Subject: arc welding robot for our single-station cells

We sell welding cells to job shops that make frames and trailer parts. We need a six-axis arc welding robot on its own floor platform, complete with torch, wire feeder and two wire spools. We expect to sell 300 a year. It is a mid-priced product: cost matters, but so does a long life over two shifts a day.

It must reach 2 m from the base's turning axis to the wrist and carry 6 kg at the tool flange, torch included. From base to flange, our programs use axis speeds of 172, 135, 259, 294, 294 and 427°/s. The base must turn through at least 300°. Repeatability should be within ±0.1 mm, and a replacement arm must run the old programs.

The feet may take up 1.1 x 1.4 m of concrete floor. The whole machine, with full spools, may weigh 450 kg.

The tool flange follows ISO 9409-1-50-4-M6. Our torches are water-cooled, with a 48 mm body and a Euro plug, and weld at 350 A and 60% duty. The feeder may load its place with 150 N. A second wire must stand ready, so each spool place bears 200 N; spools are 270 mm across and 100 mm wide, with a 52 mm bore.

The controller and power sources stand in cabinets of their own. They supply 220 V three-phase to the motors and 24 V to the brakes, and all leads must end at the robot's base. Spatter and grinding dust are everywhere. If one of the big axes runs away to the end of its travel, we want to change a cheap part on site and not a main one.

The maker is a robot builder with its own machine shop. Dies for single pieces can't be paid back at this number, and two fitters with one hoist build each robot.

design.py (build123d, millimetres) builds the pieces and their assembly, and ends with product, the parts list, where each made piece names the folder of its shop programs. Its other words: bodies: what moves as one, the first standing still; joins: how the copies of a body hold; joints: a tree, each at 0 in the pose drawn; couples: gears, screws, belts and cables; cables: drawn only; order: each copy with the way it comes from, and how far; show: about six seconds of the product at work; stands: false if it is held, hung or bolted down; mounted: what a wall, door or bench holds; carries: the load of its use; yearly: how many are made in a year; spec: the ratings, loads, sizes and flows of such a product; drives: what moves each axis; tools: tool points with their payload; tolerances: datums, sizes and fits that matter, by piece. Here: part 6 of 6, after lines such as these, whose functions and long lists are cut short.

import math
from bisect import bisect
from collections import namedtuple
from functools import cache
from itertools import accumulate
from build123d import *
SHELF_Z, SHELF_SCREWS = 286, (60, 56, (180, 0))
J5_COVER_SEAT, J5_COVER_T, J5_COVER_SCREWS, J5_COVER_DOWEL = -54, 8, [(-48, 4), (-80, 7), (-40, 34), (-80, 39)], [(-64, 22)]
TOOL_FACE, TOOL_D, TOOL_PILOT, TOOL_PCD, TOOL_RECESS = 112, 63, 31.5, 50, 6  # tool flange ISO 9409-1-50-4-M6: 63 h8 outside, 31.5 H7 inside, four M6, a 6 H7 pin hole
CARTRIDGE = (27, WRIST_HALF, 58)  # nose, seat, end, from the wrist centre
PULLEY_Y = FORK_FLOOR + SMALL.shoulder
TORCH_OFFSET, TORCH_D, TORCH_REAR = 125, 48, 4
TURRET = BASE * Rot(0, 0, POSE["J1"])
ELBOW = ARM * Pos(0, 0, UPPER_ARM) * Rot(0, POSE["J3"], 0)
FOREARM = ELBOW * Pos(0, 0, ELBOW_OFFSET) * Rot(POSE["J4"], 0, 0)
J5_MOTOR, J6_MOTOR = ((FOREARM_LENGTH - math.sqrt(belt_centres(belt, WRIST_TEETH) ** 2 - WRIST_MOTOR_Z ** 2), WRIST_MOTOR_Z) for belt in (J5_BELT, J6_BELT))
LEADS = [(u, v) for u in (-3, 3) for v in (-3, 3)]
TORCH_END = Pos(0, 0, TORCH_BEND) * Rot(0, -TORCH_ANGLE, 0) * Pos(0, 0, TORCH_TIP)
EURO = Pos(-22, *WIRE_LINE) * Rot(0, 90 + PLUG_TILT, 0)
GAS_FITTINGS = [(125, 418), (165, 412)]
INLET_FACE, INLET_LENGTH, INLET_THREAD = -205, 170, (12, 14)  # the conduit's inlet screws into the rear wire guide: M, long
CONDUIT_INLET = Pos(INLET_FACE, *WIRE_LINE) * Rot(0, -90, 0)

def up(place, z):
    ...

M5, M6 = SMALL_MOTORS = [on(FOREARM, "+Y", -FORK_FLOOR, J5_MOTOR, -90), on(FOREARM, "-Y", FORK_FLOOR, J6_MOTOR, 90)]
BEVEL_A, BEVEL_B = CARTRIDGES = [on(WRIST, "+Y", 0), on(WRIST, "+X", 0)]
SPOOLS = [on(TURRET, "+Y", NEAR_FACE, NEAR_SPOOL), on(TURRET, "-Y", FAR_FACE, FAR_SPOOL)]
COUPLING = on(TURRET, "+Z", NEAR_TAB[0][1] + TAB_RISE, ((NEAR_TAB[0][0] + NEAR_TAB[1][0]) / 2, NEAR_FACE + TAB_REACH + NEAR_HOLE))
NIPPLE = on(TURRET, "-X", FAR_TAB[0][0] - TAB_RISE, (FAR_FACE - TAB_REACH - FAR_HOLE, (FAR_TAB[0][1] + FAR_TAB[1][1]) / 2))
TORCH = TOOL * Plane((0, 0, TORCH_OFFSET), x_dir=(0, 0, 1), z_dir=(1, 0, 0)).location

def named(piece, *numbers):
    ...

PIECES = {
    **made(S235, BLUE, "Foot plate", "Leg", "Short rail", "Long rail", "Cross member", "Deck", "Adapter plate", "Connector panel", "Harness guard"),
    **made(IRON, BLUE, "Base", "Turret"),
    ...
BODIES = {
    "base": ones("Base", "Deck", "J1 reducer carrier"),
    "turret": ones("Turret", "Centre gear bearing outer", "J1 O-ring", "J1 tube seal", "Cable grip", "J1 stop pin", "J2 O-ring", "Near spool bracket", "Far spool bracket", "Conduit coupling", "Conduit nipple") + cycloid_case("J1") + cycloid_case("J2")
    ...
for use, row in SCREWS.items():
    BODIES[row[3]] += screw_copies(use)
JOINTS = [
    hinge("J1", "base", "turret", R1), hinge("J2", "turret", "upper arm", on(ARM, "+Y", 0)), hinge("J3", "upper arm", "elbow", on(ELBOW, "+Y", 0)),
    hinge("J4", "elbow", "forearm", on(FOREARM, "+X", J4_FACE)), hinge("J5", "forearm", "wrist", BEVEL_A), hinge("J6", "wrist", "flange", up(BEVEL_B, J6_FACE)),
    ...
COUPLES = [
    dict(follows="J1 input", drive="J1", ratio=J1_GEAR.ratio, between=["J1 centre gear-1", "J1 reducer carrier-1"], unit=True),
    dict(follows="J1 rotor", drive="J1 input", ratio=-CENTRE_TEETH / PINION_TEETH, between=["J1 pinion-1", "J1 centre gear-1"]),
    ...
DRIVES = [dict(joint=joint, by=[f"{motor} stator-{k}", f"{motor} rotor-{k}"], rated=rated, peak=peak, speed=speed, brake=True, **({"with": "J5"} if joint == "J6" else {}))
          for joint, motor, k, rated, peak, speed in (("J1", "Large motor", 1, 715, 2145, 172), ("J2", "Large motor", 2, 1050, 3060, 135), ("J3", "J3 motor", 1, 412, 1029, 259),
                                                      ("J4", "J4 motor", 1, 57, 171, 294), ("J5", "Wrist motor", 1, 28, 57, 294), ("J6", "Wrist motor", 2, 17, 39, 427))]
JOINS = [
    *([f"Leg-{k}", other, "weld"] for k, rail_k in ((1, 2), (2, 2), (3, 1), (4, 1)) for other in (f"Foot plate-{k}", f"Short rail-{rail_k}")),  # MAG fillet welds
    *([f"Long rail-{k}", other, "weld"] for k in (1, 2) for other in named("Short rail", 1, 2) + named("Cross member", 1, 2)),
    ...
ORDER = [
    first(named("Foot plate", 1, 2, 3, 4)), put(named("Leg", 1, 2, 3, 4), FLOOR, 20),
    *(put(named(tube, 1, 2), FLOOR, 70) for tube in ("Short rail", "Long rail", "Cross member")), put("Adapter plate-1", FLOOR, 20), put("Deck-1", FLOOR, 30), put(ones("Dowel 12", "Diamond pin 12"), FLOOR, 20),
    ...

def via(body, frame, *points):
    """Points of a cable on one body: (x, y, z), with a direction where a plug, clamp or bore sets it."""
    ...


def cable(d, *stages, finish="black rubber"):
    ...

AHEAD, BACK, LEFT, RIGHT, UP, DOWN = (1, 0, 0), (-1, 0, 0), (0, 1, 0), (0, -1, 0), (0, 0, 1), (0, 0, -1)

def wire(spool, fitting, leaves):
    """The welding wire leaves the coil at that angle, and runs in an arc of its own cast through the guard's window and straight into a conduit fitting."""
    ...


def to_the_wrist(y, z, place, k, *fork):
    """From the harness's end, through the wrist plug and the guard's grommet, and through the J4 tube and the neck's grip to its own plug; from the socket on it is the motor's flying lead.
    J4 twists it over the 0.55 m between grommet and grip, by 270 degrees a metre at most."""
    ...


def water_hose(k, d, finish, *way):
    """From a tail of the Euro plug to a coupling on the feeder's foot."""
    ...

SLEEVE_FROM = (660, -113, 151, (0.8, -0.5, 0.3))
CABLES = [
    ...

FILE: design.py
    *(lead for k, (y, z) in enumerate(LEADS[:2]) for lead in to_the_wrist(y, z, M6, k, (772, -12 + z, 36), (815, -25 + z, 57), (J6_MOTOR[0] - 12 - 9 * k, -40, 59 - 2 * k, AHEAD))),
    # the torch cable, 1.05 m long, and its sleeve: it bows to the right, and J5 at 130 degrees takes 1.0 m of it; then water hoses, gas lines, wire conduits and wires
    cable(32, via("elbow", ELBOW * EURO, (0, 0, 345, UP)), via("forearm", FOREARM, (477, 87, 107), (571, -4, 106), SLEEVE_FROM)),
    cable(50, via("forearm", FOREARM, SLEEVE_FROM, (776, -143, 181), (960, -65, 167)), via("flange", TORCH, (0, 0, TORCH_REAR, UP)), finish="#222326 fabric"),
    water_hose(0, 10, "#c0281e plastic", (284, 138, 307), (279, 178, 305), (213, 179, 308), (128, 145, 322), (-45, 146, 326), (-125, 166, 310)),
    water_hose(1, 8, "black rubber", (275, 62, 398), (305, 52, 365), (305, 54, 325)),
    *(cable(4, via("elbow", ELBOW, (x, 100, z, LEFT), (x + 40, 135, z - 10), (x + 70 + reach, 138, z - 60), (x + 75, 128, 322), (x + 50, 104, SHELF_Z + 28, RIGHT)), finish="#85888c plastic")
      for (x, z), reach in zip(GAS_FITTINGS, (0, 40))),
    cable(12, via("turret", COUPLING, (0, 0, 125, UP)), via("turret", TURRET, (-461, 165, 805), (-658, 170, 960)), via("elbow", TURRET, (-947, 170, 1135), (-1113, 160, 1320), (-1065, 145, 1517), (-782, 125, 1690)),
          via("elbow", ELBOW * CONDUIT_INLET, (0, 0, INLET_LENGTH, DOWN))),
    wire(SPOOLS[0], COUPLING, 124), wire(SPOOLS[1], NIPPLE, 85),
    # the second wire waits in the feeder's foot until its conduit is plugged over
    cable(12, via("turret", NIPPLE, (0, 0, 50, UP)), via("turret", TURRET, (-666, -200, 838), (-901, -170, 1031)), via("elbow", TURRET, (-982, -160, 1280), (-888, -130, 1465), (-441, 0, 1570)),
          via("elbow", ELBOW, (-200, 72, SHELF_Z + 22, AHEAD))),
]

# The seats of the 6900 bearings: H7 in the housings, k5 to m5 on the shafts.
TOLERANCES = {
    **{piece: {"features": [{"at": [0, 11, z], "size": "H7"} for z in (CARTRIDGE[0] + 3, CARTRIDGE[2] - 3)]} for piece in ("Wrist trunnion", "Bevel cartridge")},
    "J5 input cover": {"features": [{"at": [0, 11, J5_COVER_T - 2], "size": "H7"}]},
    **{piece: {"features": [{"at": [0, 5.005, z], "size": [-0.009, 0.002]}]} for piece, z in (("Bevel shaft", CARTRIDGE[1]), ("J5 input shaft", PULLEY_Y - 3))},
}

product = {
    "name": "Six-axis arc welding robot, 2 m reach",
    "yearly": 300,
    "pieces": PIECES, "bodies": BODIES, "joins": JOINS, "joints": JOINTS, "couples": COUPLES, "drives": DRIVES, "order": ORDER, "cables": CABLES, "tolerances": TOLERANCES,
    "tools": [{"on": "Tool flange-1", "at": list(up(BEVEL_B, TOOL_FACE).position), "payload_kg": 6}],
    "stands": False, "mounted": named("Foot plate", 1, 2, 3, 4) + named("Floor anchor", 1, 2, 3, 4),
    "carries": [{"on": ["Feeder shelf-1"], "newtons": 150}, {"on": ["Spool spindle-1"], "newtons": 200}],
    "show": [
        {"move": {"J1": -50, "J2": 25, "J3": 8, "J5": -12}, "seconds": 1.2},
        {"move": {"J1": -35, "J2": 42, "J3": 12, "J4": 30, "J5": -25, "J6": -20}, "seconds": 1},
        {"move": {"J1": 10, "J2": 36, "J3": 20, "J4": 0, "J5": -32, "J6": 26, "near spool": 180}, "seconds": 1.6, "steady": True},
        {"move": {"J1": 45, "J2": 44, "J3": 9, "J4": -35, "J5": -22, "J6": 85, "near spool": 360}, "seconds": 1.4, "steady": True},
        {"move": {"J1": 130, "J2": 5, "J3": -15, "J4": 0, "J5": 15, "J6": 0}, "seconds": 1.2},
        {"move": {"J1": 0, "J2": 0, "J3": 0, "J5": 0}, "seconds": 1.4},
    ],
    "spec": {"grams": 425000, "volts": 220, "flows": [{"of": "argon", "bar": 1, "bore": 2, "in": list(up(TORCH, TORCH_REAR + 12).position), "out": list((TORCH * TORCH_END * Pos(7.5, 0, -24)).position)}]},
}
